**Plug-in swing-arm wall lamp for reading**

**Who and why**
- People who read in bed or in an armchair and have no room for a table lamp, often renters who can't add wiring.
- They pull the light over the book, let go, and push it back afterwards.

**Use**
- Dry rooms, 120 V, plugged into a NEMA 5-15 outlet.
- Moved about ten times a day for ten years.
- Satin-nickel look, soft light, no view of the bare bulb from the side.

**Must fit**
- Three-way E26 bulb, A21 (67 mm across, 134 mm long), up to 150 W.
- Plastered wall, timber stud, or outlet box with screws 70 or 89 mm apart.

**Targets**
- Bulb axis reaches at least 400 mm from the wall.
- Stretched out, it swings at least 60° to each side.
- Parks within 420 mm of the wall and 300 mm to either side of its mount.
- Wall plate within 130 × 200 mm.
- Complete lamp under 1.8 kg.
- Stretched out, moves under 2 to 8 N sideways at the socket, and stays where it is left.
- Carries 25 N downward at the socket, lamp head included, without yielding.
- Turning the arm can never wind up or chafe the wiring.
- Shade's skin at least 60 mm from the bulb.
- Cord anchorage holds 156 N (35 lbf); built to UL 153.

**Business**
- 30,000 a year.
- Factory cost up to $24, for a shop price near $100.

**Maker**
- A mid-sized lighting factory with die casting, spinning, moulding, machining, presswork, tube and wire forming, joining, finishing and shade making in house or nearby. Catalogue lamp parts come from several suppliers.

## Design

## What 25 N does at the end of a long arm

I place the wall pivot 58 mm out and the bulb axis another 390 mm from it, so the reach is 448 mm. Stretched out, 25 N gives:

- at the wall pivot: 25 × 0.390 = 9.8 N m
- at the wall: 25 × 0.448 = 11.2 N m

The arm must also stay put without a catch, and carry mains leads through every joint.

## An arm that its own weight can't turn

| Layout | Result at the brief's limits |
|---|---|
| Gooseneck | Friction must always hold the head: about 5 N × 0.39 m = 2 N m. It sags as it ages. |
| One rigid arm, one upright pivot | For 400 mm reach it is 342 mm long. Parked with a 317.5 mm shade against the wall, it extends about 486 mm sideways; 300 is allowed. |
| Two level links, upright axes | Weight turns neither joint, and the arm folds. **Chosen.** |

The links are 222 and 168 mm between axes. The outer one lies 19 mm higher, so it folds over the inner one.

Both are 10 × 1.5 mm steel tube, S355. At the swivel the inner link sees 25 × 385.5 / 74.6 mm³ = 129 MPa. An 8 × 1 tube would see about 280 MPa. Threading the 10 mm tube M10 × 1 instead of brazing it would nearly double the stress and leave the axes' alignment to chance. I braze the tubes into side ports.

## Joints that hold, yet move with one hand

There are three flat joint faces, two at the wall and one at the elbow. Each is pressed shut by two disc springs in series under a hollow pivot screw. At their set height the springs press with 410 N. Their combined deflection is 0.3 mm, so a few hundredths of wear cost only part of the preload; a plain tightened screw could lose it all.

The screw is run down until the springs are flat, then backed off a fifth of a turn: 0.5 mm pitch / 5 = 0.1 mm. Part tolerances then drop out of the setting. Thread lock keeps it.

With friction of 0.12 to 0.2, at mean radii of 7 mm on the grooved face and 4 mm where the two springs meet, the elbow needs 410 × (7 + 4) mm × friction / 168 mm = 3.2 to 5.4 N at the socket. The wall joint has two such faces but a 390 mm lever, so it needs 2.8 to 4.6 N.

The elbow is one head on one barrel. It stays shut up to 410 N × 8.2 mm = 3.4 N m. At the wall, such a joint would gape with only 8.6 N at the socket. There the swivel is held between two barrels, and the moment becomes a side load on two journals: 9.8 N m / 22.3 mm = 440 N each.

## Leads that turn but never wind up

A cord outside the arm snags, so three 18 AWG leads run inside, in one 4.3 mm sleeve. They lie on both joint axes and only twist there. The screws, standoffs and post have 6 mm bores, the links 7 mm. Corners have rounded or chamfered mouths; nylon bushes cover the two turning screw heads that the leads pass.

Each barrel has a 320° stop groove. One pin uses all of it at the elbow. At the wall, two pins 140° apart leave 180°. So one barrel serves three places, which helps the cost.

## Getting the moment into the wall

The visible plate is a folded 0.8 mm pan, 114 × 178 mm. A drawn pan with such tight corners would need several draws. Its thin face shouldn't carry the arm alone: taking the standoffs as a push-pull pair, and leaving out the folded sides, its bending stress is about 258 MPa, around the yield of soft sheet. A hidden 2.5 mm backing plate brings this to 69 MPa.

Two M4 studs, 82 mm apart, join it to a 2.5 mm wall bracket. The bracket takes four wall screws, two screws in a stud, or either outlet-box spacing. Upper wall screws see about 11.2 N m / 104 mm / 2 = 54 N each, before prying.

Slits part the bracket's feet from its two wings. In 2 mm soft sheet with 1 mm corners, the roots of the upper slits would yield at 25 N and leave an estimated set of 0.04 mm at the socket. So the bracket is 2.5 mm S235, and its slits are 5 mm wide with 2 mm corners. The upper stud pulls with 11.2 N m / 82 mm = 137 N. Each wing takes half of that to a wall screw 28 mm beyond the root: 68 N × 28 mm / 32 mm³ = 60 MPa. Three times as much at the corners is 180 MPa, below the yield of 235 MPa.

A toothed clamp on the backing plate squeezes the 6.4 mm cord to 3.8 mm.

## Keeping 150 W away from the shade

The shade is 317.5 mm wide below, 236 mm above and 184 mm high, open at both ends. The bulb is about 96 mm from its skin. A wire harp passes 10 mm outside the bulb and carries the shade on a threaded stud, so unscrewing the finial frees the shade for a bulb change.

## Materials and processes at 30,000 a year

Die-cast zinc knuckles would be cheap, but zinc melts below silver-braze temperature. Turned bar takes the braze, true bores and fine threads.

| Pieces | Material | Process and what it asks |
|---|---|---|
| Backplate | DC01, 0.8 mm | Blank and fold; holes clear of bends |
| Backing plate | Galvanised DX51D | Press die; rounded corners; no plating |
| Bracket | S235, 2.5 mm | Press die; rounded slit roots; zinc-plate before the studs go in |
| Barrels, pivot screws | C45 | Turn, then mill grooves or notches |
| Swivel, standoffs | S355 | Turn from bar |
| Elbow head, post, finial, cap nuts | Brass C360 | Turn and thread |
| Links | S355 tube | Saw, face, round the mouths |
| Lead bushes | PA6 | Mould; open along the pull |
| Cup | DC01, 0.6 mm | Draw and pierce; widens toward its mouth |
| Shade's centre washer | DC01, 1.5 mm | Pierce and blank; weld |
| Harp, spokes | S355 wire | Bend or cut; weld |
| Saddle, shade rings | S235 | Press or bend; weld |
| Harp stud | C10C | Cold head, roll thread, crimp |
| End plugs | Brass C260 | Cold head, knurl |
| Shade shell | PET, 0.5 mm, fabric face | Die cut, roll, glue one lap |
| Cord cover | S235 tube | Saw |

Socket, switch, knob, bulb, cord, terminal block, clamps, springs, pins and standard fasteners are bought.

## Wiring decides the order

1. Braze the arm groups; brush and plate them.
2. Press in stop pins, lay draw cords, grease the faces, set the pivot screws and press in the bushes.
3. Bolt the standoffs through pan and backing plate.
4. Draw the leads through corner by corner, then close the five open ends with plugs.
5. Fit cup, harp, socket and knob; then cord cover, clamp, earths and terminal block.
6. Build the shade separately. On site: bracket, lamp, cap nuts, bulb, shade, finial.

## Check against the brief

| Target | Verdict |
|---|---|
| Reach 400 mm | Met: 448 mm |
| Swing 60° each side | Met: 75°, where the shade meets the wall |
| Parking 420 / 300 mm | Met: 368 / 241 mm, inner link 20° off square, elbow folded 130° |
| Wall plate 130 × 200 mm | Met: 114 × 178 mm |
| Under 1.8 kg | Met as drawn, by calculation: 1.57 kg of parts and about 0.06 kg of cord and leads make 1.63 kg; to be weighed. The drawn cord ends beside its cover's foot; its final length must be set, and fit in the 0.17 kg left |
| 2 to 8 N, stays put | Calculated 2.8 to 5.4 N stretched out; to be tested |
| 25 N without yielding | Met by calculation: the bracket's slit roots see about 180 of 235 MPa on four wall screws; to be tested. Not shown on stud or outlet-box screws: the bracket's stress there must be worked out before release |
| Wiring safe from turning | Stops in both joints; chafing to be tested |
| Bulb, voltage, outlet, wall fixings | Met in size and rating: harp 10 mm beside the bulb and about 29 mm above it; E26 socket for 250 V, 250 W; NEMA 5-15 plug; holes for wall plugs, stud and 70 or 89 mm boxes. Heat at 150 W to be tested at shade, socket and leads |
| Shade's skin 60 mm from bulb | Met: about 96 mm |
| No side view of bulb | Met at bulb height; the shade covers the glass, from 6.5 mm below the bulb to 43.5 mm above it |
| Satin-nickel look, soft light | Met as drawn: brushed nickel on plate, arm and cup; white fabric shade |
| 156 N cord pull, UL 153 | Cord pull to be tested; UL 153 missed while the inner link's earth is open |
| Ten years' use | To be tested |
| $24 | Not costed: parts, labour and finishing must be priced before release; served by the shared barrel, common tube stock, pressed sheet and catalogue electrics |

Trade-offs I accept:

- At 25 N the elbow moment is 4.2 N m, so the head nods by at most about 0.7° (0.1 mm over 8.2 mm) and springs back.
- With the elbow folded, turning the wall joint takes more force, about 7 to 11 N at the socket.
- Sweeping the wall joint from stop to stop in one go needs the shade off. With the shade on, the elbow must be bent away from the wall to reach either stop.
- Past one lead bush only 5.5 mm is free for the 4.3 mm sleeve.

Still open: a hard push against an end stop loads the mount sideways and needs its own test. At the wall, the stop pins take 390 / 5.9 = 66 times the push at the socket, so pins, grooves and mount must first be calculated for it.

## An unearthed link

The inner link has no earth lead of its own and relies on metal contact at its greased joints, so a damaged lead could leave it live in the reader's hand. It must get an earth connection of its own before release.

Three things have to be worked out: where a branch can leave the earth lead, how it is fastened to the link or its elbow barrel, and how it stays clear of the turning leads. The three leads already fill their sleeve, and the way past the bush is narrow. The model doesn't have this connection.

design.py (build123d, millimetres) builds the pieces and their assembly, and ends with product, the parts list, where each made piece names the folder of its shop programs. Its other words: bodies: what moves as one, the first standing still; joins: how the copies of a body hold; joints: a tree, each at 0 in the pose drawn; after: joints that move first; holds_by: the pair that keeps a setting, or hand, or load; flexible: thin and springy; stops: copies that meet at the end of a range; cables: drawn only; order: each copy with the way it comes from, and how far; show: about six seconds of the product at work; stands: false if it is held, hung or bolted down; mounted: what a wall, door or bench holds; comes_out: pulls right out; in_place: wound, tied or threaded where it sits; carries: the load of its use; yearly: how many are made in a year; spec: the ratings, loads, sizes and flows of such a product. Part 1 of 2:

FILE: design.py
"""Plug-in swing-arm wall lamp in brushed nickel. The wall is the plane y = 0."""
from math import atan2, degrees, hypot, radians, tan

from build123d import *

SHADE_D, LAMP_H = 317.5, 362
HUB_Z = 680  # the knuckle's middle above the floor
SWING, FOLD = -63, 133

# Wall mount
PLATE_W, PLATE_H, STUD_PITCH, NUT_D = 114, 178, 82, 10
PLATE_T, PLATE_BEND, PLATE_OUT, WALL_GAP = 0.8, 0.4, 23, 0.5
STUD_D, STUD_CLEAR, NUT_H, NUT_CORE, NUT_TAP, NUT_DRILL = 4, 5, 11, 3.3, 6.5, 8  # M4
BACKING_W, BACKING_TOP, BACKING_FOOT, BACKING_T, CORNER, NOOK = 50, 50, -72, 2.5, 3, 2
CLAMP_Y, CLAMP_PITCH, CLAMP_W, CLAMP_T = -64, 20, 12, 5.5
CLAMP_GAP, TOOTH_H, TEETH = 5, 1.2, (-4.5, 1.5)  # the halves' teeth alternate, and squeeze the cord to 3.8
BLOCK_X, BLOCK_Y, EAR_W, EAR_END, BLOCK_STUD_D = 37, -12, 24, 48, 3  # the terminal block stands on an ear of the backing plate, M3
BLOCK_W, BLOCK_L, BLOCK_H, POLE_PITCH, ENTRY_Z, ENTRY_DEEP = 18, 17, 11, 10, 4, 6.5
BRACKET_W = PLATE_W - 2 * PLATE_T - 0.6  # its lips fit between the pan's sides and keep the lamp from rolling
BRACKET_H, BRACKET_T, LIP_H, LEG_SPAN, FOOT_W, FOOT_END, SLIT = 140, 2.5, 10, 63, 40, 49, 5
BRACKET_OUT, SLIT_ROOT = PLATE_OUT - PLATE_T - BACKING_T, LEG_SPAN / 2 - 3 * BRACKET_T
SCREW_PITCH, SCREW_CLEAR, SCREW_SLOT, WIRE_HOLE = (70, 104), 4.8, 4, 20  # the slots let it be set plumb
WALL_SCREW_L, WALL_PLUG_L = 45, 35  # the screw passes right through its plug
TIMBER_PITCH = 38  # two holes on the centre line, for a wall stud
BOX_PITCHES = 70, 89  # outlet boxes, 8-32 screws at 2.75 and 3.5 in
PIVOT_OUT, FLANGE_D, FLANGE_T, TAIL_L = 58, 15, 2, 11
LAMP_THREAD, LAMP_PITCH, LAMP_CLEAR, RUN_OUT, LEAD_IN = 10, 1, 10.3, 2, 0.7  # lamp thread M10 x 1
LOCK_T, LAMP_NUT_H = 0.6, 5
COVER_D = 11
COVER_OUT, COVER_WALL, COVER_L, CORD_HOLE, CORD_D, LEAD_D, SLEEVE_D = 12, 0.6, 480, 10, 6.4, 1.7, 4.3
COVER_BORE, CLIP_FLOOR = COVER_D - 2 * COVER_WALL, 2.5

# Arm
INNER_L, OUTER_L, TUBE_D, BARREL_D, BARREL_L, PORT_Z, DOME_H = 222, 168, 10, 17, 19, 9.5, 2
TUBE_WALL, PORT_D = 1.5, 10.1  # 0.1 of play for the silver braze
TUBE_BORE, SEAT_X, DEEP_SEAT_X = TUBE_D - 2 * TUBE_WALL, 6.5, 4.5  # a tube's seat beside a chamber, and in solid metal
CHAMBER_D, WEB_T, BORE_D, WIREWAY, EDGE = 12.2, 3.3, 8, 6, 0.3
MOUTH_R, RELIEF_D, DEEP_RELIEF_D = 0.5, 8, 8.5  # the links' mouths are rounded; the holes behind the seats are wider, so no edge meets the leads
POST_FLOOR, POST_BELL_R = 5.3, 2  # the leads turn into the nipple over a bell mouth
SPRING_D, SPRING_BORE, SPRING_T, SPRING_H = 12, 8.2, 0.6, 0.65  # a disc spring, 0.8 free, presses with 410 N at this height
PIVOT_THREAD, PIVOT_PITCH, PIVOT_CORE, PIVOT_IN, PIVOT_TAP = 8, 0.5, 7.5, 5.5, 7.5  # M8 x 0.5; the tip ends 0.5 short of the link's bore
JOURNAL_D, STACK = BORE_D - 0.04, WEB_T + 2 * SPRING_H  # from the joint face to the pivot screw's head
PIVOT_HEAD_T, BELL_R, RIM_R, NOTCH_W, NOTCH_R = 1.4, 1.2, 0.6, 2.2, 5.8
TIP_R, TIP_RUN_OUT = 1, 0.1  # the tip's bell mouth runs out at the slope at which the leads leave it
BUSH_D, BUSH_H, BUSH_WALL, BUSH_SILL, BUSH_LIP, LIP_R, GATE_FLAT = CHAMBER_D + 0.08, 6, 1.1, 0.8, 2.1, 1, 0.5
BUSH_Z = STACK + PIVOT_HEAD_T + 0.2  # it is pressed to a depth that leaves the screw's head free
PIN_D, PIN_HOLE, PIN_R, PIN_OUT, PIN_DRILL = 2, 1.98, 5.9, 1.8, 9.5
ELBOW_PIN_L, SWIVEL_PIN_L, SWIVEL_PIN_HOLE = 10, 22, 1.99  # the long fit in steel is less tight
GROOVE_W, GROOVE_DEEP, ELBOW_STOP, SWING_STOP = 2.2, 2.2, 160, 90  # stops to each side
GROOVE_HALF = ELBOW_STOP - degrees((GROOVE_W - PIN_D) / 2 / PIN_R)
SWIVEL_PINS = [180 + side * (ELBOW_STOP - SWING_STOP) for side in (1, -1)]
PLUG_D, PLUG_L, PLUG_RIM, RECESS = CHAMBER_D + 0.08, 3.4, 1.2, 3.7  # the plug's shank is knurled
NIPPLE_L, FLAT_X, KEY_X = 15, 4.4, 4.5  # the nipple's flat keys cup and saddle, and takes the set screw
RISE = 2 * PORT_Z  # from link to link, and from the inner link to each standoff

# Lamp head; heights from the underside of the cup
CUP_D, CUP_CORNER, RIM_D, RIM_Z, RIM_ROUND = 45, 2, 53, 48, 2.6
CUP_H, CUP_T = 56, 0.6
KNOB_Z, KNOB_TURN, KNOB_D, KNOB_L, KNOB_OUT, KNOB_HOLE = 35, -22, 10, 12, 24, 8  # turned from the outer link's line
NECK_D, NECK_L, KNOB_TAP, DRAFT = 6.5, 9, 8, 1
SPINDLE_D, SPINDLE_PITCH, SPINDLE_FROM, SPINDLE_TO = 2.85, 25.4 / 36, KNOB_OUT - NECK_L, 21.4  # 4-36 turn-knob thread
SADDLE_T, SADDLE_W, SADDLE_SPAN, SADDLE_H = 1.5, 18, 36, 18
SOCKET_D, SOCKET_H, CONTACT_Z, SKIRT, E26 = 32, 62, 34, 4, 26.3  # E26 screw shell, 7 threads an inch; the skirt hides the bulb's cap
CAP_H, CAP_T, BOSS_D, BOSS_H, SET_D, SET_L, KEY_HOLE = 18, 0.6, 16, 6, 3, 4, 4.5  # the socket's cap and its set screw
TERMINALS = [(0, -7), (0, 7)]  # live, neutral
EARTH_X, EARTH_Z, EARTH_D = 10, 13, 5  # the earth terminal in the socket's cap
SOCKET_Z = CUP_T + SADDLE_T + LOCK_T + LAMP_NUT_H + 0.8  # the cap stops short of the nut, where its set screw faces the flat
SET_Z = SOCKET_Z + BOSS_H / 2
BULB_D, BULB_L = 67, 134  # A21
WIRE_D, HARP_HALF, HARP_FOOT, HARP_WAIST, HARP_FLARE, HARP_BEND, HARP_CROWN = 3, 45, 6, 60, 35, 15, 35
HARP_LEG = (SADDLE_SPAN + WIRE_D) / 2
FINIAL_THREAD, FINIAL_PITCH = 6.35, 25.4 / 27  # 1/4-27 harp thread
HEAD_D, HEAD_T, HEAD_OPEN, HEAD_ROOF, SHANK_L, NECK_PLAIN = 12, 6, 6.6, 2, 9, 1  # the stud's head, crimped and open
FINIAL_D, FINIAL_BASE, FINIAL_BASE_T, FINIAL_CORE, FINIAL_TAP, FINIAL_DRILL = 11, 14, 3, 5.4, 10, 13

# Shade; heights from its lower rim
SHADE_TOP_D, SHADE_H, SHADE_Z, BAND_W, TAPE_T, SEAM_TURN, LAP = 236, 184, 36, 13, 1, 30, 5.5  # seam and lap in degrees
SHELL_T, SEAM_GAP, LAP_FROM, LAP_INSET = 0.5, 1.2, 0.3, 8
SPIDER_D, SPIDER_T, SPIDER_HOLE, SPOKE_FROM, SPOKES = 30, 1.5, 7, 9, 3
BEAD_R = (WIRE_D + SHELL_T) / 2 + TAPE_T
TAPER, BEAD_RISE = (SHADE_D - SHADE_TOP_D) / 2, SHADE_H - 2 * BEAD_R
SLOPE, SLANT = degrees(atan2(TAPER, BEAD_RISE)), hypot(TAPER, BEAD_RISE)
LOW_BEAD = Pos(SHADE_D / 2 - BEAD_R, BEAD_R) * Rot(0, 0, SLOPE)  # in the section: x outward, y up the cone
TOP_BEAD = LOW_BEAD * Pos(0, SLANT)
LOW_RING, TOP_RING = ((bead * Pos(-SHELL_T / 2, 0)).position for bead in (LOW_BEAD, TOP_BEAD))
SPOKE_Z, SPOKE_L = TOP_RING.Y - WIRE_D, round(TOP_RING.X + 1 - SPOKE_FROM)
SEAT_Z = SHADE_Z + SPOKE_Z - WIRE_D / 2 - SPIDER_T  # where the shade sits on the harp's stud
HARP_TOP = SEAT_Z - HEAD_ROOF - WIRE_D / 2
FINIAL_H = round(LAMP_H - PLATE_H / 2 - RISE - PORT_Z - SEAT_Z - SPIDER_T, 1)

UP, DOWN = (Align.CENTER, Align.CENTER, Align.MIN), (Align.CENTER, Align.CENTER, Align.MAX)
CUT, FLIP = Mode.SUBTRACT, Rot(180, 0, 0)
PORT = Pos(0, 0, PORT_Z) * Rot(0, 90, 0)  # z out of the barrel's side
CLAMP_STUDS = [(side * CLAMP_PITCH / 2, CLAMP_Y) for side in (1, -1)]


def revolved(*outline):
    """A round body from its half section: (radius, z), or (radius, z, corner radius)."""
    with BuildPart() as body:
        with BuildSketch(Plane.XZ) as section:
            Polygon(*[point[:2] for point in outline], align=None)
            for r, z, radius in (point for point in outline if len(point) == 3):
                fillet(section.vertices().sort_by_distance((r, z, 0))[0], radius)
        revolve(axis=Axis.Z)
    return body.part


def drilled(d, depth):
    """A blind hole along +z, with the drill's point."""
    return revolved((0, 0), (d / 2, 0), (d / 2, depth), (0, depth + d / 2 / tan(radians(59))))


def ring(outer, bore, height):
    return revolved((bore / 2, 0), (outer / 2, 0), (outer / 2, height), (bore / 2, height))


def channel(span, height, t, bend):
    """The section of a strip with both ends bent up; span is over the outside, bend the inner radius."""
    side = (span - t) / 2
    with BuildSketch() as section:
        with BuildLine():
            FilletPolyline((-side, height), (-side, t / 2), (side, t / 2), (side, height), radius=bend + t / 2)
        trace(line_width=t)
    return section.sketch


def keyhole():
    """The hole that fits the post's nipple and its flat."""
    with BuildSketch() as hole:
        Circle(LAMP_CLEAR / 2)
        split(bisect_by=Plane.YZ.offset(-KEY_X))
    return hole.sketch


def make_backplate():
    t, edge, depth = PLATE_T, PLATE_T + PLATE_BEND, PLATE_OUT - WALL_GAP
    with BuildPart() as pan:
        for plane, span, width in ((Plane.XZ, PLATE_W, PLATE_H), (Plane.YZ, PLATE_H, PLATE_W)):
            with BuildSketch(plane):
                add(channel(span, depth, t, PLATE_BEND))
            extrude(amount=width / 2 - edge, both=True)
        with BuildSketch(Plane.XY.offset(edge)):  # the sides run on, and close the corners
            with GridLocations(PLATE_W - t, 0, 2, 1):
                Rectangle(t, PLATE_H)
        extrude(amount=depth - edge)
        with GridLocations(0, STUD_PITCH, 1, 2):
            Hole(STUD_CLEAR / 2)
        with GridLocations(0, 2 * RISE, 1, 2):
            Hole(LAMP_CLEAR / 2)
        with Locations(Plane((0, -PLATE_H / 2, PLATE_OUT - COVER_OUT), z_dir=(0, -1, 0))):
            Hole(CORD_HOLE / 2, 2 * PLATE_T)
    return pan.part


def make_backing_plate():
    with BuildPart() as plate:
        with BuildSketch() as blank:
            with Locations((0, BACKING_FOOT)):
                Rectangle(BACKING_W, BACKING_TOP - BACKING_FOOT, align=(Align.CENTER, Align.MIN))
            with Locations((0, BLOCK_Y)):
                Rectangle(EAR_END, EAR_W, align=(Align.MIN, Align.CENTER))
            fillet(blank.vertices(), CORNER)
            with Locations((BLOCK_X, BLOCK_Y)):
                Circle(BLOCK_STUD_D / 2, mode=CUT)
            with Locations((0, 0), *CLAMP_STUDS):  # the earth stud and the cord clamp's
                Circle(STUD_D / 2, mode=CUT)
            with GridLocations(0, STUD_PITCH, 1, 2):
                Circle(STUD_CLEAR / 2, mode=CUT)
            with GridLocations(0, 2 * RISE, 1, 2):
                Circle(LAMP_CLEAR / 2, mode=CUT)
        extrude(amount=BACKING_T)
    return plate.part


def make_bracket():
    t, leg = BRACKET_T, (LEG_SPAN - BRACKET_T) / 2
    with BuildPart() as bracket:
        with BuildSketch(Plane.YZ):  # the legs, which are cut from between the wings
            with BuildLine():
                FilletPolyline((-FOOT_END, BRACKET_OUT - t / 2), (-leg, BRACKET_OUT - t / 2), (-leg, t / 2), (leg, t / 2),
                               (leg, BRACKET_OUT - t / 2), (FOOT_END, BRACKET_OUT - t / 2), radius=1.5 * t)
            trace(line_width=t)
        extrude(amount=FOOT_W / 2, both=True)
        fillet(bracket.edges().filter_by(Axis.Z).filter_by(lambda e: abs(e.center().Y) > STUD_PITCH / 2), CORNER)
        with BuildSketch(Plane.YZ.offset(FOOT_W / 2 + SLIT), Plane.YZ.offset(-BRACKET_W / 2)):  # the wings
            add(channel(BRACKET_H, LIP_H, t, t))
        extrude(amount=(BRACKET_W - FOOT_W) / 2 - SLIT)
        fillet(bracket.edges().filter_by(Axis.Y).filter_by_position(Axis.Z, LIP_H - t, LIP_H + t), CORNER)
        Box(BRACKET_W, 2 * SLIT_ROOT, t, align=UP)
        fillet(bracket.edges().filter_by(Axis.Z).sort_by_distance((0, 0, 0))[:8], NOOK)
        with BuildSketch():
            Circle(WIRE_HOLE / 2)
            with GridLocations(*SCREW_PITCH, 2, 2):
                SlotCenterToCenter(SCREW_SLOT, SCREW_CLEAR)
            with GridLocations(0, TIMBER_PITCH, 1, 2):
                Circle(SCREW_CLEAR / 2)
            with GridLocations(sum(BOX_PITCHES) / 2, 0, 2, 1):
                SlotCenterToCenter((BOX_PITCHES[1] - BOX_PITCHES[0]) / 2, SCREW_CLEAR)
            with GridLocations(0, STUD_PITCH, 1, 2):
                Circle(STUD_D / 2)
        extrude(amount=BRACKET_OUT, mode=CUT)
    return bracket.part


def make_cap_nut():
    with BuildPart() as nut:
        Cylinder(NUT_D / 2, NUT_H - NUT_D / 2, align=UP)
        chamfer(nut.edges().sort_by(Axis.Z)[0], EDGE)
        with Locations((0, 0, NUT_H - NUT_D / 2)):
            Sphere(NUT_D / 2, arc_size1=0, align=UP)
        Cylinder(STUD_D / 2, NUT_TAP, align=UP, mode=CUT)
        add(drilled(NUT_CORE, NUT_DRILL), mode=CUT)
    return nut.part


def make_standoff():
    end, r, bore = PIVOT_OUT - PLATE_OUT - SEAT_X, LAMP_THREAD / 2, WIREWAY / 2
    return revolved((bore, -TAIL_L), (r - LEAD_IN, -TAIL_L), (r, LEAD_IN - TAIL_L), (r, 0), (FLANGE_D / 2, 0), (FLANGE_D / 2, FLANGE_T - EDGE),
                    (FLANGE_D / 2 - EDGE, FLANGE_T), (TUBE_D / 2, FLANGE_T), (TUBE_D / 2, end), (bore + EDGE, end), (bore, end - EDGE))


def knuckle(chamber, seat, relief=RELIEF_D):
    """What barrels, swivel, elbow head and post share: the joint face at z = 0, a chamber at the other end, and a seat for a tube."""
    with BuildPart() as body:
        Cylinder(BARREL_D / 2, BARREL_L, align=UP)
        if chamber:
            with Locations((0, 0, BARREL_L)):
                Cylinder(CHAMBER_D / 2, chamber, align=DOWN, mode=CUT)
        chamfer(body.edges().group_by(Axis.Z)[0] + body.edges().group_by(Axis.Z)[-1], EDGE)
        with Locations(PORT):
            Cylinder(relief / 2, BARREL_D, align=UP, mode=CUT)
            with Locations((0, 0, seat)):
                Cylinder(PORT_D / 2, BARREL_D, align=UP, mode=CUT)
    return body.part


def mouth(d):
    """The countersink of a hole that enters at z = 0."""
    return revolved((0, 0), (d / 2 + EDGE, 0), (0, d / 2 + EDGE))


def bell(radius):
    """The rounded mouth of a wireway that enters at z = 0."""
    with BuildPart() as flare:
        with BuildSketch(Plane.XZ):
            Rectangle(WIREWAY / 2 + radius, radius, align=Align.MIN)
            with Locations((WIREWAY / 2 + radius, radius)):
                Circle(radius, mode=CUT)
        revolve(axis=Axis.Z)
    return flare.part


def make_barrel():
    with BuildPart() as barrel:
        add(knuckle(BARREL_L - WEB_T, SEAT_X))
        Hole(BORE_D / 2)
        add(mouth(BORE_D), mode=CUT)
        with BuildSketch():  # stop groove
            with BuildLine(mode=Mode.PRIVATE):
                track = CenterArc((0, 0), PIN_R, -GROOVE_HALF, 2 * GROOVE_HALF)
            SlotArc(track, GROOVE_W)
        extrude(amount=GROOVE_DEEP, mode=CUT)
    return barrel.part


def make_swivel():
    with BuildPart() as swivel:
        add(knuckle(0, DEEP_SEAT_X, DEEP_RELIEF_D))
        Hole(PIVOT_THREAD / 2)
        for face in (Pos(), Pos(0, 0, BARREL_L) * FLIP):
            add(face * mouth(PIVOT_THREAD), mode=CUT)
        with Locations([Rot(0, 0, turn) * Pos(PIN_R, 0) for turn in SWIVEL_PINS]):
            Hole(SWIVEL_PIN_HOLE / 2)
    return swivel.part


def make_elbow_head():
    with BuildPart() as head:
        add(knuckle(RECESS, DEEP_SEAT_X, DEEP_RELIEF_D))
        Hole(PIVOT_CORE / 2)
        Cylinder(PIVOT_THREAD / 2, PIVOT_TAP, align=UP, mode=CUT)
        add(mouth(PIVOT_THREAD), mode=CUT)
        add(Pos(-PIN_R, 0) * drilled(PIN_HOLE, PIN_DRILL), mode=CUT)
    return head.part


def make_pivot_screw():
    """The joint's journal and wireway in one. Its notches take the key that sets the friction."""
    tip, r, bore = -STACK - PIVOT_IN, JOURNAL_D / 2, WIREWAY / 2
    with BuildPart() as screw:
        add(revolved((bore, tip), (r - EDGE, tip), (r, tip + EDGE), (r, 0), (SPRING_D / 2, 0), (SPRING_D / 2, PIVOT_HEAD_T, RIM_R),
                     (bore, PIVOT_HEAD_T, BELL_R)))
        add(Pos(0, 0, tip - TIP_RUN_OUT) * bell(TIP_R), mode=CUT)
        with BuildSketch():
            with PolarLocations(NOTCH_R + 1, 2):
                SlotCenterToCenter(2, NOTCH_W)
        extrude(amount=PIVOT_HEAD_T, mode=CUT)
    return screw.part


def make_lead_bush():
    """Covers a pivot screw's head and notches, and stands with the barrel. The leads bend over its lip, and leave by the gap in its wall."""
    r, inside, bore = BUSH_D / 2, BUSH_D / 2 - BUSH_WALL, WIREWAY / 2
    with BuildPart() as bush:
        add(revolved((bore, 0, 0.2), (r - EDGE, 0), (r, EDGE), (r, BUSH_SILL), (inside - 0.1, BUSH_SILL), (bore, BUSH_LIP, LIP_R)))
        with BuildSketch(Plane.XY.offset(BUSH_SILL)) as wall:
            Circle(r)
            Circle(inside, mode=CUT)
            Rectangle(BUSH_D, TUBE_BORE, align=(Align.MIN, Align.CENTER), mode=CUT)
            fillet(wall.vertices().sort_by_distance((0, 0, 0))[:2], EDGE)
        extrude(amount=BUSH_H - BUSH_SILL)
        split(bisect_by=Plane.YZ.offset(GATE_FLAT - r))  # room for the gate's scar
    return bush.part


def make_post():
    with BuildPart() as post:
        add(knuckle(BARREL_L - POST_FLOOR, SEAT_X))
        Cylinder(LAMP_THREAD / 2, NIPPLE_L, align=DOWN)
        chamfer(post.edges().sort_by(Axis.Z)[0], LEAD_IN)
        with Locations((FLAT_X, 0)):
            Box(LAMP_THREAD, LAMP_THREAD, NIPPLE_L, align=(Align.MIN, Align.CENTER, Align.MAX), mode=CUT)
        Hole(WIREWAY / 2)
        add(Pos(0, 0, POST_FLOOR) * FLIP * bell(POST_BELL_R), mode=CUT)
    return post.part


def link(length):
    """A tube between two upright axes, at x = 0 and x = length."""
    with BuildPart() as tube:
        with BuildSketch(Plane.YZ.offset(DEEP_SEAT_X)):
            Circle(TUBE_D / 2)
            Circle(TUBE_BORE / 2, mode=CUT)
        extrude(amount=length - DEEP_SEAT_X - SEAT_X)
        fillet(tube.edges().filter_by(GeomType.CIRCLE).group_by(SortBy.RADIUS)[0], MOUTH_R)
    return tube.part


def make_inner_link():
    return link(INNER_L)


def make_outer_link():
    return link(OUTER_L)


PLUG_OUTLINE = [(0, -PLUG_L), (PLUG_D / 2 - 0.4, -PLUG_L), (PLUG_D / 2, 0.4 - PLUG_L), (PLUG_D / 2, 0), (BARREL_D / 2, 0, EDGE),
                (BARREL_D / 2, PLUG_RIM, 0.7), (BARREL_D / 4, DOME_H, 30), (0, DOME_H)]


def make_end_plug():
    return revolved(*PLUG_OUTLINE)


def cup_form(inset, height):
    """The cup's outside, or its inside at an inset of one thickness."""
    r, rim = CUP_D / 2 - inset, RIM_D / 2 - inset
    return revolved((0, inset), (r, inset, CUP_CORNER - inset), (r, RIM_Z + inset, 2 * CUP_T + inset),
                    (rim, RIM_Z + inset, RIM_ROUND - inset), (rim, height), (0, height))

def make_socket_cup():
    with BuildPart() as cup:
        add(cup_form(0, CUP_H))
        add(cup_form(CUP_T, CUP_H), mode=CUT)
        extrude(keyhole(), amount=CUP_T, mode=CUT)
        with Locations(Rot(0, 0, KNOB_TURN) * Pos(0, 0, KNOB_Z) * Rot(0, 90, 0)):
            Cylinder(KNOB_HOLE / 2, CUP_D, align=UP, mode=CUT)
        with Locations(Plane((0, 0, SET_Z), z_dir=(-1, 0, 0))):  # for the set screw's key
            Cylinder(KEY_HOLE / 2, CUP_D, align=UP, mode=CUT)
    return cup.part


def make_saddle():
    with BuildPart() as saddle:
        with BuildSketch(Plane.YZ):
            add(channel(SADDLE_SPAN, SADDLE_H, SADDLE_T, SADDLE_T))
        extrude(amount=SADDLE_W / 2, both=True)
        fillet(saddle.edges().filter_by(Axis.Y).group_by(Axis.Z)[-1], CORNER)
        extrude(keyhole(), amount=SADDLE_T, mode=CUT)
    return saddle.part

def harp_path():
    shoulder = HARP_WAIST + (HARP_HALF - HARP_LEG) / tan(radians(HARP_FLARE))
    side = [(HARP_LEG, HARP_FOOT), (HARP_LEG, HARP_WAIST), (HARP_HALF, shoulder), (HARP_HALF, HARP_TOP)]
    radii = [HARP_BEND, HARP_BEND, HARP_CROWN]
    with BuildLine(Plane.YZ) as path:
        FilletPolyline(*side, *[(-y, z) for y, z in reversed(side)], radius=radii + radii[::-1])
    return path.wire()


def make_harp():
    with BuildPart() as harp:
        with BuildSketch(Plane((0, HARP_LEG, HARP_FOOT))):
            Circle(WIRE_D / 2)
        sweep(path=harp_path())
    return harp.part


def headed_stud(head):
    r = FINIAL_THREAD / 2
    return revolved((0, -head), (HEAD_D / 2, -head, 0.5), (HEAD_D / 2, 0, EDGE), (r, 0), (r, SHANK_L - LEAD_IN), (r - LEAD_IN, SHANK_L), (0, SHANK_L))


def make_harp_stud(crimped=True):
    """Its slotted head is crimped round the harp's wire, on which a firm hand can tilt it to level the shade."""
    with BuildPart() as stud:
        add(headed_stud(HEAD_T if crimped else HEAD_OPEN))
        with BuildSketch(Plane.YZ):
            with Locations((0, -HEAD_ROOF)):
                Rectangle(WIRE_D / 3 if crimped else WIRE_D, HEAD_OPEN, align=(Align.CENTER, Align.MAX))
                Circle(WIRE_D / 2, align=(Align.CENTER, Align.MAX))
        extrude(amount=HEAD_D, both=True, mode=CUT)
    return stud.part


def make_finial():
    with BuildPart() as finial:
        Cylinder(FINIAL_BASE / 2, FINIAL_BASE_T, align=UP)
        chamfer(finial.edges().filter_by(GeomType.CIRCLE), EDGE)
        Cylinder(FINIAL_D / 2, FINIAL_H - FINIAL_D / 2, align=UP)
        with Locations((0, 0, FINIAL_H - FINIAL_D / 2)):
            Sphere(FINIAL_D / 2, arc_size1=0, align=UP)
        Cylinder(FINIAL_THREAD / 2, FINIAL_TAP, align=UP, mode=CUT)
        add(drilled(FINIAL_CORE, FINIAL_DRILL), mode=CUT)
    return finial.part


def make_shade_shell():
    def section(turn, step_in, inset):
        return Plane.XZ.rotated((0, 0, turn)) * LOW_BEAD * Pos((WIRE_D - SHELL_T) / 2 - step_in, inset) * Rectangle(
            SHELL_T, SLANT - 2 * inset, align=Align.MIN)

    wall, root, lap = section(0, 0, 0), section(-SEAM_GAP, 0, LAP_INSET), section(-LAP_FROM, SHELL_T, LAP_INSET)
    with BuildPart() as shell:
        revolve(wall, Axis.Z, 360 - SEAM_GAP)
        loft([root, lap], ruled=True)  # one end steps in, and is glued inside the other
        revolve(lap, Axis.Z, LAP_FROM + LAP)
    return shell.part


def binding(bead, way):
    """Folded tape that lies on the shell and is rolled over the ring; way is 1 if the shell lies above the bead."""
    band = BAND_W - BEAD_R
    with BuildSketch() as section:
        Circle(BEAD_R)
        with Locations((0, way * BEAD_R)):
            Rectangle(2 * BEAD_R, 2 * BEAD_R, mode=CUT)
        with Locations((-SHELL_T / 2, 0)):
            Circle(WIRE_D / 2, mode=CUT)
        with Locations((BEAD_R - TAPE_T / 2, way * band / 2)):
            Rectangle(TAPE_T, band)
        with Locations((BEAD_R + 0.4, way * band / 2)):
            Circle(0.7, mode=CUT)  # the fold
    with BuildPart() as tape:
        with BuildSketch(Plane.XZ):
            add(bead * section.sketch)
        revolve(axis=Axis.Z)
    return tape.part


def make_bottom_binding():
    return binding(LOW_BEAD, 1)


def make_top_binding():
    return binding(TOP_BEAD, -1)


def hoop(radius):
    with BuildPart() as wire:
        Torus(radius, WIRE_D / 2)
    return wire.part


def make_bottom_ring():
    return hoop(LOW_RING.X)


def make_top_ring():
    return hoop(TOP_RING.X)


def make_spoke():
    with BuildPart() as spoke:
        Cylinder(WIRE_D / 2, SPOKE_L, align=UP)
    return spoke.part


def make_spider_washer():
    return ring(SPIDER_D, SPIDER_HOLE, SPIDER_T)


def make_cord_cover():
    return ring(COVER_D, COVER_BORE, COVER_L)


# Bought parts
def make_socket_cap():
    r, inside = SOCKET_D / 2, SOCKET_D / 2 - CAP_T
    with BuildPart() as cap:
        add(revolved((LAMP_THREAD / 2, 0), (BOSS_D / 2, 0), (BOSS_D / 2, BOSS_H), (r, 12), (r, CAP_H), (inside - 0.3, CAP_H), (inside - 0.3, CAP_H - 1),
                     (inside, CAP_H - 1), (inside, 12.3), (BOSS_D / 2, BOSS_H + 0.8), (LAMP_THREAD / 2, BOSS_H + 0.8)))
        with Locations(Plane((0, 0, BOSS_H / 2), z_dir=(-1, 0, 0))):
            Cylinder(SET_D / 2, BOSS_D / 2, align=UP, mode=CUT)
        with Locations((EARTH_X, 0, BOSS_H)):  # the earth terminal, a pillar whose screw clamps the lead
            Cylinder(EARTH_D / 2, EARTH_Z + EARTH_D / 2 - BOSS_H, align=UP)
            Cylinder(SET_D / 2, EARTH_Z + EARTH_D - BOSS_H, align=UP)
    return cap.part


def make_socket():
    r, barb = SOCKET_D / 2, SOCKET_D / 2 - CAP_T
    with BuildPart() as socket:
        add(revolved((r - 2, CAP_H - 4), (barb - 0.5, CAP_H - 4), (barb, CAP_H - 1.5), (barb, CAP_H - 1), (barb - 0.3, CAP_H - 1), (barb - 0.3, CAP_H),
                     (r, CAP_H), (r, SOCKET_H), (r - 1.5, SOCKET_H), (r - 1.5, SOCKET_H - SKIRT), (E26 / 2, SOCKET_H - SKIRT),
                     (E26 / 2, CONTACT_Z), (0, CONTACT_Z), (0, 22), (r - 2, 22)))
        with Locations([(x, y, 22) for x, y in TERMINALS]):
            Cylinder(2.5, 3, align=DOWN)
        with Locations(Plane((r, 0, KNOB_Z - SOCKET_Z), z_dir=(1, 0, 0))):
            CounterBoreHole(2.55, NECK_D / 2 + 0.5, 1.5, r)
    return socket.part


def make_knob():
    lean = tan(radians(DRAFT))
    return revolved((0, KNOB_TAP - NECK_L), (SPINDLE_D / 2, KNOB_TAP - NECK_L), (SPINDLE_D / 2, -NECK_L), (NECK_D / 2 - lean * NECK_L, -NECK_L),
                    (NECK_D / 2, 0), (KNOB_D / 2, 0), (KNOB_D / 2 - lean * KNOB_L, KNOB_L, 2.5), (0, KNOB_L))


def make_spindle():
    return revolved((0, 0.1), (2.5, 0.1), (2.5, SPINDLE_FROM), (SPINDLE_D / 2, SPINDLE_FROM), (SPINDLE_D / 2, SPINDLE_TO), (0, SPINDLE_TO))


def make_bulb():
    with BuildPart() as bulb:
        add(revolved((0, 0), (5, 0), (E26 / 2, 6), (E26 / 2, 27), (15.5, 32), (16.5, 50, 40), (29.8, 85), (0, 85)))
        with Locations((0, 0, BULB_L - BULB_D / 2)):
            Sphere(BULB_D / 2)
    return bulb.part


def bushing(seat, bore, length):
    """A soft sleeve with a head, and two barbs that stand 0.25 beyond its seat."""
    r = seat / 2 - 0.05
    barbs = [point for z in (-length, -0.6 * length) for point in ((r, z), (r + 0.3, z + 1.2), (r + 0.3, z + 1.7), (r, z + 1.7))]
    return revolved((bore / 2, -length), *barbs, (r, 0), (r + 1.5, 0), (r + 1.5, 1.5, 0.8), (bore / 2, 1.5))


def make_cord_clamp():
    """One of two like halves."""
    floor, width = CLAMP_T - CLAMP_GAP / 2, CORD_D + 0.2
    with BuildPart() as clamp:
        Box(CLAMP_PITCH + 9, CLAMP_W, CLAMP_T, align=UP)
        with Locations((0, 0, floor)):
            Box(width, CLAMP_W, CLAMP_T, align=UP, mode=CUT)
        with BuildSketch(Plane.YZ):
            with Locations([(y, floor) for y in TEETH]):
                Trapezoid(2.4, TOOTH_H, 55, align=(Align.CENTER, Align.MIN))
        extrude(amount=width / 2, both=True)
        with GridLocations(CLAMP_PITCH, 0, 2, 1):
            Hole(SCREW_CLEAR / 2)
    return clamp.part


def make_terminal_block():
    """Two poles along y, each with an entry and a sunk screw at both ends."""
    with BuildPart() as block:
        Box(BLOCK_W, BLOCK_L, BLOCK_H, align=UP)
        Hole(BLOCK_STUD_D / 2 + 0.2)
        with BuildSketch(Plane.XZ.offset(BLOCK_L / 2), Plane.XZ.offset(ENTRY_DEEP - BLOCK_L / 2)):
            with Locations([(side * POLE_PITCH / 2, ENTRY_Z) for side in (1, -1)]):
                Circle(1.5)
        extrude(amount=-ENTRY_DEEP, mode=CUT)
        with Locations((0, 0, BLOCK_H)), GridLocations(POLE_PITCH, POLE_PITCH, 2, 2):
            Hole(2, 3)
    return block.part


def make_cover_clip():
    with BuildPart() as clip:
        with BuildSketch(Plane.XZ):
            with Locations((0, COVER_OUT)):
                Circle(COVER_D / 2 + 1.2)
            Rectangle(10, COVER_OUT - 3, align=(Align.CENTER, Align.MIN))
            with Locations((0, COVER_OUT)):
                Circle(COVER_D / 2, mode=CUT)
                Rectangle(COVER_D - 1, COVER_D, align=(Align.CENTER, Align.MIN), mode=CUT)
        extrude(amount=6, both=True)
        Hole(SCREW_CLEAR / 2)
        with Locations((0, 0, CLIP_FLOOR)):
            Cylinder(4.2, COVER_OUT, align=UP, mode=CUT)
    return clip.part


def make_mains_plug():  # NEMA 5-15P
    with BuildPart() as plug:
        Box(30, 26, 22, align=(Align.MIN, Align.CENTER, Align.CENTER))
        fillet(plug.edges().filter_by(Axis.X), 6)
        with Locations((38, 6.35, 4), (38, -6.35, 4)):
            Box(16, 1.5, 6.35)
        with Locations((40.5, 0, -7.9)):
            Cylinder(2.4, 21, rotation=(0, 90, 0))
    return plug.part


def make_earth_lug():
    with BuildPart() as lug:
        with BuildSketch():
            Circle(4)
            Rectangle(10, 4, align=(Align.MIN, Align.CENTER))
            Circle(2.15, mode=CUT)
        extrude(amount=0.8)
        with Locations((12, 0, 2)):
            Box(6, 4, 4)
    return lug.part


def nut(d, flats, height):
    with BuildPart() as hexagon:
        with BuildSketch():
            RegularPolygon(flats / 2, 6, major_radius=False)
            Circle(d / 2, mode=CUT)
        extrude(amount=height)
    return hexagon.part


def rod(d, length):
    return revolved((0, 0), (d / 2, 0), (d / 2, length - 0.2 * d), (0.35 * d, length), (0, length))


def dowel(length):
    r = PIN_D / 2
    return revolved((0, 0), (r - 0.25, 0), (r, 0.25), (r, length - 0.25), (r - 0.25, length), (0, length))


# Places
HUB = Pos(0, 0, HUB_Z)
WALL = HUB * Rot(90, 0, 0)  # z out from the wall, y up
BEHIND = WALL * Pos(0, 0, PLATE_OUT) * Rot(0, 180, 0)  # z from the backplate's face toward the wall
PIVOT = HUB * Pos(0, -PIVOT_OUT) * Rot(0, 0, 90)
INNER = PIVOT * Rot(0, 0, 180 + SWING)  # x along the inner link
OUTER = INNER * Pos(INNER_L, 0, RISE) * Rot(0, 0, FOLD)  # x along the outer link
ELBOW_HEAD, POST = OUTER * Pos(0, 0, -PORT_Z), OUTER * Pos(OUTER_L, 0, PORT_Z) * Rot(0, 180, 0)
BARRELS = [PIVOT * Pos(0, 0, PORT_Z), PIVOT * Pos(0, 0, -PORT_Z) * FLIP, INNER * Pos(INNER_L, 0, PORT_Z) * Rot(0, 180, 0)]
CUP = OUTER * Pos(OUTER_L, 0, PORT_Z)
HOLDER = CUP * Rot(0, 0, KNOB_TURN)  # x along the knob
SPINDLE = HOLDER * Pos(0, 0, KNOB_Z) * Rot(0, 90, 0)
SHADE = Pos(POST.position) * Pos(0, 0, SHADE_Z) * Rot(0, 0, SEAM_TURN)
COVER = HUB * Pos(0, -COVER_OUT, -PLATE_H / 2 - COVER_L)
CLIP = WALL * Pos(0, 40 - PLATE_H / 2 - COVER_L)
BACK = PLATE_T + BACKING_T
CLAMP = BEHIND * Pos(0, CLAMP_Y, BACK + CLAMP_T)  # where its halves meet
FIXINGS = [*[WALL * at for at in GridLocations(*SCREW_PITCH, 2, 2)], CLIP]
BLOCK = BEHIND * Pos(BLOCK_X, BLOCK_Y, BACK)
POLES = [BLOCK * Pos(side * POLE_PITCH / 2, 0, ENTRY_Z) for side in (1, -1)]  # live, neutral
LUGS = [BEHIND * Pos(0, 0, BACK) * Rot(0, 0, 180), BEHIND * Pos(0, 0, BACK + 0.8)]  # the cord's earth, the head's earth
MAINS_PLUG = Pos(110, -40, 11)

if __name__ == "__main__":
    barrel, standoff, end_plug, pivot_screw = make_barrel(), make_standoff(), make_end_plug(), make_pivot_screw()
    cap_nut, spoke, cord_clamp, lead_bush = make_cap_nut(), make_spoke(), make_cord_clamp(), make_lead_bush()
    lock_washer, lamp_nut = ring(16, LAMP_CLEAR, LOCK_T), nut(LAMP_THREAD, 16, LAMP_NUT_H)
    disc_spring = revolved((SPRING_BORE / 2, SPRING_H - SPRING_T), (SPRING_D / 2, 0), (SPRING_D / 2, SPRING_T), (SPRING_BORE / 2, SPRING_H))
    set_screw = revolved((0, -SET_L), (SET_D / 2 - 0.35, -SET_L), (SET_D / 2, 0.35 - SET_L), (SET_D / 2, 0), (0, 0))
    wall_plug = revolved((1.6, -WALL_PLUG_L), (2.4, -WALL_PLUG_L), (3, 3 - WALL_PLUG_L), (3, 0), (1.6, 0))
    wall_screw = revolved((0, -WALL_SCREW_L), (2.1, 3.4 - WALL_SCREW_L), (2.1, 0), (4, 0), (4, 2), (2.6, 3.4), (0, 3.4))
    assembly = Compound(children=[
        BEHIND * make_backplate(),  # Backplate-1
        BEHIND * Pos(0, 0, PLATE_T) * make_backing_plate(),  # Backing plate-1
        WALL * make_bracket(),  # Bracket-1
        *[at * wall_plug for at in FIXINGS],  # Wall plug
        *[at * Pos(0, 0, BRACKET_T) * wall_screw for at in FIXINGS[:4]],  # Wall screw
        *[WALL * at * Pos(0, 0, BRACKET_OUT - BRACKET_T) * rod(STUD_D, 10) for at in GridLocations(0, STUD_PITCH, 1, 2)],  # Stud
        *[WALL * at * Pos(0, 0, PLATE_OUT) * cap_nut for at in GridLocations(0, STUD_PITCH, 1, 2)],  # Cap nut
        *[WALL * Pos(0, y, PLATE_OUT) * standoff for y in (RISE, -RISE)],  # Standoff
        *[BEHIND * Pos(0, y, BACK) * lock_washer for y in (RISE, -RISE)],  # Lock washer
        *[BEHIND * Pos(0, y, BACK + LOCK_T) * lamp_nut for y in (RISE, -RISE)],  # Standoff nut
        *[at * barrel for at in BARRELS],  # Barrel
        *[at * seat * disc_spring for seat in (Pos(0, 0, WEB_T), Pos(0, 0, STACK) * FLIP) for at in BARRELS],  # Disc spring
        *[at * Pos(0, 0, STACK) * pivot_screw for at in BARRELS],  # Pivot screw, thread lock
        *[at * Pos(0, 0, BUSH_Z) * lead_bush for at in (BARRELS[0], BARRELS[2])],  # Lead bush
        *[at * Pos(0, 0, BARREL_L) * end_plug for at in [*BARRELS, ELBOW_HEAD, POST]],  # End plug
        *[INNER * Rot(0, 0, turn) * Pos(PIN_R, 0, -SWIVEL_PIN_L / 2) * dowel(SWIVEL_PIN_L) for turn in SWIVEL_PINS],  # Stop pin
        ELBOW_HEAD * Pos(-PIN_R, 0, -PIN_OUT) * dowel(ELBOW_PIN_L),  # Elbow stop pin-1
        INNER * Pos(0, 0, -PORT_Z) * make_swivel(),  # Swivel-1
        INNER * make_inner_link(),  # Inner link-1
        ELBOW_HEAD * make_elbow_head(),  # Elbow head-1
        OUTER * make_outer_link(),  # Outer link-1
        POST * make_post(),  # Post-1
        CUP * make_socket_cup(),  # Socket cup-1
        CUP * Pos(0, 0, CUP_T) * make_saddle(),  # Saddle-1
        CUP * Pos(0, 0, CUP_T + SADDLE_T) * lock_washer,  # Lock washer-3
        CUP * Pos(0, 0, CUP_T + SADDLE_T + LOCK_T) * lamp_nut,  # Cup nut-1
        CUP * Pos(0, 0, SOCKET_Z) * make_socket_cap(),  # Socket cap-1
        CUP * Pos(-FLAT_X - SET_L, 0, SET_Z) * Rot(0, -90, 0) * set_screw,  # Set screw-1
        HOLDER * Pos(0, 0, SOCKET_Z) * make_socket(),  # Socket-1
        SPINDLE * make_spindle(),  # Switch spindle-1
        SPINDLE * Pos(0, 0, KNOB_OUT) * make_knob(),  # Knob-1
        CUP * Pos(0, 0, SOCKET_Z + CONTACT_Z) * make_bulb(),  # Bulb-1
        CUP * make_harp(),  # Harp-1
        CUP * Pos(0, 0, SEAT_Z) * Rot(0, 0, 90) * make_harp_stud(),  # Harp stud-1
        CUP * Pos(0, 0, SEAT_Z) * make_spider_washer(),  # Spider washer-1
        CUP * Pos(0, 0, SEAT_Z + SPIDER_T) * make_finial(),  # Finial-1
        *[SHADE * Rot(0, 0, 60) * at * Pos(0, 0, SPOKE_Z) * Rot(0, 90, 0) * spoke for at in PolarLocations(SPOKE_FROM, SPOKES)],  # Spoke
        SHADE * Pos(0, 0, TOP_RING.Y) * make_top_ring(),  # Top ring-1
        SHADE * Pos(0, 0, LOW_RING.Y) * make_bottom_ring(),  # Bottom ring-1
        SHADE * make_shade_shell(),  # Shade shell-1
        SHADE * make_top_binding(),  # Top binding-1
        SHADE * make_bottom_binding(),  # Bottom binding-1
        COVER * make_cord_cover(),  # Cord cover-1
        *[COVER * at * bushing(COVER_BORE, CORD_D + 0.6, 10) for at in (FLIP, Pos(0, 0, COVER_L + PLATE_T))],  # Cord grommet
        *[at * bushing(WIREWAY, 3.6, 5) for at in (BEHIND * Pos(0, RISE, TAIL_L), CUP * Pos(0, 0, NIPPLE_L))],  # Lead grip
        *[CLAMP * side * Pos(0, 0, -CLAMP_T) * cord_clamp for side in (Pos(), FLIP)],  # Cord clamp
        *[BEHIND * Pos(*at, PLATE_T) * rod(STUD_D, 20) for at in CLAMP_STUDS],  # Clamp stud
        *[BEHIND * Pos(*at, BACK + 2 * CLAMP_T) * nut(STUD_D, 7, 5) for at in CLAMP_STUDS],  # Clamp nut
        CLIP * make_cover_clip(),  # Cover clip-1
        CLIP * Pos(0, 0, CLIP_FLOOR) * wall_screw,  # Wall screw-5
        BEHIND * Pos(0, 0, PLATE_T) * rod(STUD_D, 10),  # Earth stud-1
        *[at * make_earth_lug() for at in LUGS],  # Earth lug
        LUGS[1] * Pos(0, 0, 0.8) * nut(STUD_D, 7, 3.2),  # Earth nut-1
        BLOCK * Pos(0, 0, -BACKING_T) * rod(BLOCK_STUD_D, 18),  # Block stud-1
        BLOCK * make_terminal_block(),  # Terminal block-1
        BLOCK * Pos(0, 0, BLOCK_H) * nut(BLOCK_STUD_D, 5.5, 4),  # Block nut-1
        MAINS_PLUG * make_mains_plug(),  # Mains plug-1
    ])

def where(place, x=0, y=0, z=0):
    return list((place * Pos(x, y, z)).position)


def way(place, x=0, y=0, z=0):
    return list((place * Pos(x, y, z)).position - place.position)


def via(body, place, point, direction):
    return [body, where(place, *point), way(place, *direction)]


X, Y, Z, BACK_X, BACK_Y, BACK_Z = (1, 0, 0), (0, 1, 0), (0, 0, 1), (-1, 0, 0), (0, -1, 0), (0, 0, -1)
LUG_END = (15, 0, 2)

# The leads' way, on the axis of both joints: body, place, x, z, and the direction in that plane
WIREWAY_RUN = [("mount", PIVOT, PIVOT_OUT - PLATE_OUT + TAIL_L - 6, RISE, -1, 0), ("mount", PIVOT, 5, RISE + 0.7, -1, 0),
               ("mount", PIVOT, 0, RISE - 4.3, 0, -1), ("inner arm", INNER, 0, 7, 0, -1), ("inner arm", INNER, 8, -1, 1, 0),
               ("inner arm", INNER, INNER_L - 5.5, -1, 1, 0), ("inner arm", INNER, INNER_L, 4.5, 0, 1), ("outer arm", OUTER, 0, -7, 0, 1),
               ("outer arm", OUTER, 8, 1, 1, 0), ("outer arm", OUTER, OUTER_L - 8, -1, 1, 0), ("outer arm", OUTER, OUTER_L, 7, 0, 1),
               ("outer arm", OUTER, OUTER_L, PORT_Z + NIPPLE_L - 6, 0, 1)]


def through_arm(side=0, out=0):
    """From lead grip to lead grip: the sleeve, or a lead that lies at side, out in it."""
    return [via(body, place, (x + out * dz, side, z - out * dx), (dx, 0, dz)) for body, place, x, z, dx, dz in WIREWAY_RUN]


def lead(n, *start):
    """One of three 18 AWG leads in a bundle, from the pan through the arm to its terminal: live and neutral on the socket, earth on its metal cap."""
    side, out = [(-0.85, -0.5), (0.85, -0.5), (0, 1)][n]
    ends = [*[(HOLDER, (x, y, SOCKET_Z + 19), Z) for x, y in TERMINALS], (CUP, (EARTH_X - EARTH_D / 2, 0, SOCKET_Z + EARTH_Z), X)]
    return [*start, via("mount", HUB, (-6, -7.5, RISE + side), X), via("mount", PIVOT, (PIVOT_OUT - PLATE_OUT + TAIL_L + 1, side, RISE + out), BACK_X),
            *through_arm(side, out), via("outer arm", OUTER, (OUTER_L + out, side, PORT_Z + NIPPLE_L + 2), Z),
            via("outer arm", *ends[n])]


def cord(x=0, y=0):
    """From the plug up the cover and through the clamp: the cord's jacket, or a core that lies at x, y in it."""
    return [via("mount", MAINS_PLUG, (0, y, x), BACK_X), *[via("mount", COVER, (x, y, z), Z) for z in (-15, 15, COVER_L - 15, COVER_L + 3)],
            *[via("mount", CLAMP, (-x, up, y), Y) for up in (-CLAMP_W / 2, CLAMP_W / 2 + 2)]]


def spliced(n, y, finish):
    """A core of the cord and its lead, which meet in one pole of the terminal block."""
    below, above = ([via("mount", POLES[n], (0, side * out, 0), Y) for out in (BLOCK_L / 2 - ENTRY_DEEP, BLOCK_L / 2 + 3)] for side in (-1, 1))
    core = cord(-1, y) + [via("mount", HUB, (-16, -COVER_OUT, y - 49), BACK_X), *reversed(below)]
    return [{"d": 2, "finish": finish, "through": core}, {"d": LEAD_D, "finish": finish, "through": lead(n, *above)}]


def made(name, material, finish="brushed nickel", **more):
    return {name: {"folder": name.split(",")[0].lower().replace(" ", "_"), "material": material, "finish": finish, **more}}


def thread(male, d, pitch, z0, z1):
    return [{"male": male, "d": d, "pitch": pitch, "from": [0, 0, z0], "to": [0, 0, z1]}]


def put(*copies, come=Z, travel=30):
    return {"put": list(copies), "from": list(come), "travel": travel}


def pivoted(n, come):
    return [put(copy, come=come) for copy in (f"Disc spring-{n}", f"Disc spring-{n + 3}", f"{PIVOT_SCREW}-{n}")]


def into_cup(*copies):
    """Sideways into the harp, then down."""
    return {"put": list(copies), "path": [[0, 0, 70], way(CUP, 60)]}


SHEET, STEEL, STRONG, BRASS, GALVANISED = "steel DC01", "mild steel S235", "structural steel S355", "brass C360", "galvanised steel DX51D"
SOCKET = "E26 three-way turn-knob lamp holder with switch, phenolic, 250 V 250 W"
PIVOT_SCREW = "Pivot screw, thread lock"
BACKING_STUDS = ["Earth stud-1", "Clamp stud-1", "Clamp stud-2", "Block stud-1"]
SHADE_OFF = {"finial": 9 * 360, "shade": 200}  # the finial unscrewed and the shade lifted off

product = {
    "name": "Swing-arm wall lamp",
    "yearly": 30000,
    "pieces": {
        **made("Backplate", SHEET), **made("Backing plate", GALVANISED, "zinc steel"), **made("Bracket", STEEL, "zinc steel"),
        **made("Cap nut", BRASS, threads=thread(False, STUD_D, 0.7, 0, NUT_TAP)),
        **made("Standoff", STRONG, threads=thread(True, LAMP_THREAD, LAMP_PITCH, -TAIL_L, -RUN_OUT)),
        # the swivel bears the whole arm; its faces run on the barrels in molybdenum grease
        **made("Barrel", "steel C45"), **made("Swivel", STRONG, threads=thread(False, PIVOT_THREAD, PIVOT_PITCH, 0, BARREL_L)),
        **made("Elbow head", BRASS, threads=thread(False, PIVOT_THREAD, PIVOT_PITCH, 0, PIVOT_TAP)),
        **made(PIVOT_SCREW, "steel C45", "nickel", threads=thread(True, PIVOT_THREAD, PIVOT_PITCH, -STACK - PIVOT_IN, EDGE - STACK)),
        **made("Lead bush", "PA6", "white plastic"),
        **made("Post", BRASS, threads=thread(True, LAMP_THREAD, LAMP_PITCH, -NIPPLE_L, -RUN_OUT)),
        **made("Inner link", STRONG), **made("Outer link", STRONG), **made("End plug", "brass C260"),
        **made("Socket cup", SHEET), **made("Saddle", STEEL, "nickel"), **made("Harp", STRONG, "nickel"),
        **made("Harp stud", "cold-heading steel C10C", "nickel", set=True, threads=thread(True, FINIAL_THREAD, FINIAL_PITCH, NECK_PLAIN, SHANK_L)),
        **made("Finial", BRASS, threads=thread(False, FINIAL_THREAD, FINIAL_PITCH, 0, FINIAL_TAP)),
        **made("Spider washer", SHEET, "white paint"), **made("Spoke", STRONG, "white paint"),
        **made("Top ring", STEEL, "white paint"), **made("Bottom ring", STEEL, "white paint"),
        **made("Shade shell", "PET", "white fabric", flexible=True),  # the stock is shade laminate, cloth on PET film
        **made("Cord cover", STEEL),  # needs no earth: only the jacketed cord runs in it
        "Top binding": {"bought": "folded bias binding tape, cut to 770 mm", "material": "fabric", "finish": "white fabric"},
        "Bottom binding": {"bought": "folded bias binding tape, cut to 1015 mm", "material": "fabric", "finish": "white fabric"},
        "Wall screw": {"bought": f"TAPPING 4.2x{WALL_SCREW_L}"},
        "Wall plug": {"bought": f"nylon wall plug 6 x {WALL_PLUG_L}", "material": "PA6", "finish": "grey plastic"},
        "Stud": {"bought": "STUD M4x10"}, "Earth stud": {"bought": "STUD M4x10"}, "Clamp stud": {"bought": "STUD M4x20"},
        "Standoff nut": {"bought": "ISO4035 M10x1"}, "Cup nut": {"bought": "ISO4035 M10x1"}, "Set screw": {"bought": "ISO4026 M3x4"},
        "Earth nut": {"bought": "ISO4032 M4"}, "Clamp nut": {"bought": "ISO10511 M4"},
        "Block stud": {"bought": "STUD M3x18"}, "Block nut": {"bought": "ISO10511 M3"},
        "Stop pin": {"bought": "hardened dowel pin ISO 8734 2 x 22", "material": "bearing steel 100Cr6", "finish": "steel"},
        "Elbow stop pin": {"bought": "hardened dowel pin ISO 8734 2 x 10", "material": "bearing steel 100Cr6", "finish": "steel"},
        "Lock washer": {"bought": "toothed lock washer 10.3 x 16 x 0.6", "material": "spring steel", "finish": "zinc steel"},
        "Disc spring": {"bought": "disc spring 12 x 8.2 x 0.6, free height 0.8", "material": "spring steel", "finish": "blackened steel"},
        # the cap earths the head: its set screw locks it on the post's bare thread, and the toothed washer bonds cup and harp to the post
        "Socket cap": {"bought": "snap-on metal cap with earth terminal for an E26 lamp holder, M10 x 1, tapped M3", "material": "brass", "finish": "nickel",
                       "threads": thread(False, LAMP_THREAD, LAMP_PITCH, 0, BOSS_H + 0.8)
                       + [{"male": False, "d": SET_D, "pitch": 0.5, "from": [-BOSS_D / 2, 0, BOSS_H / 2], "to": [-LAMP_THREAD / 2, 0, BOSS_H / 2]}]},
        "Socket": {"bought": SOCKET, "material": "bakelite", "finish": "black plastic", "grams": 35,
                   "threads": thread(False, E26, 25.4 / 7, CONTACT_Z + 6, SOCKET_H - SKIRT)},
        "Switch spindle": {"bought": SOCKET, "material": "steel", "finish": "zinc steel",
                           "threads": thread(True, SPINDLE_D, SPINDLE_PITCH, SPINDLE_FROM, SPINDLE_TO)},
        "Knob": {"bought": "phenolic turn knob, 4-36 thread", "material": "bakelite", "finish": "black plastic",
                 "threads": thread(False, SPINDLE_D, SPINDLE_PITCH, -NECK_L, KNOB_TAP - NECK_L)},
        "Bulb": {"bought": "three-way bulb A21 E26 120 V 50/100/150 W", "material": "glass", "finish": "white glass", "grams": 45,
                 "threads": thread(True, E26, 25.4 / 7, 6, 27)},
        "Cord clamp": {"bought": "toothed cord clamp half for a 6.4 mm cord, holes 20 apart", "material": "PA6-GF30", "finish": "black plastic"},
        "Cord grommet": {"bought": "barbed cord grommet for an 11 mm tube", "material": "TPE", "finish": "grey plastic"},
        "Lead grip": {"bought": "barbed strain relief sleeve (cable clamp) for three leads, 6 mm bore", "material": "silicone", "finish": "white rubber"},
        "Cover clip": {"bought": "snap-in wall clip for an 11 mm tube", "material": "PA6", "finish": "grey plastic", "flexible": True},
        "Earth lug": {"bought": "toothed ring terminal M4", "material": "brass", "finish": "tin"},
        "Terminal block": {"bought": "two-pole screw terminal block with wire guards, 18 AWG, 300 V 10 A", "material": "PA6-GF30 V0", "finish": "white plastic"},
        "Mains plug": {"bought": "moulded mains plug NEMA 5-15P 125 V with a 3 A fuse", "material": "PVC", "finish": "grey plastic", "grams": 30},
    },
    "bodies": {
        "mount": ["Backplate-1"],
        "inner arm": ["Swivel-1", "Inner link-1", "Barrel-3", "End plug-3", "Disc spring-3", "Disc spring-4", "Disc spring-5",
                      f"{PIVOT_SCREW}-1", f"{PIVOT_SCREW}-2", "Stop pin-1", "Stop pin-2", "Lead bush-2"],
        "outer arm": ["Elbow head-1", "Outer link-1", "Post-1", "End plug-4", "End plug-5", "Elbow stop pin-1", "Disc spring-6", f"{PIVOT_SCREW}-3",
                      "Socket cup-1", "Saddle-1", "Lock washer-3", "Cup nut-1", "Socket cap-1", "Set screw-1", "Socket-1", "Bulb-1", "Harp-1",
                      "Harp stud-1", "Lead grip-2"],
        "shade": ["Spider washer-1", "Spoke-1", "Spoke-2", "Spoke-3", "Top ring-1", "Bottom ring-1", "Shade shell-1",
                  "Top binding-1", "Bottom binding-1"],
        "finial": ["Finial-1"],
        "knob": ["Switch spindle-1", "Knob-1"],
    },
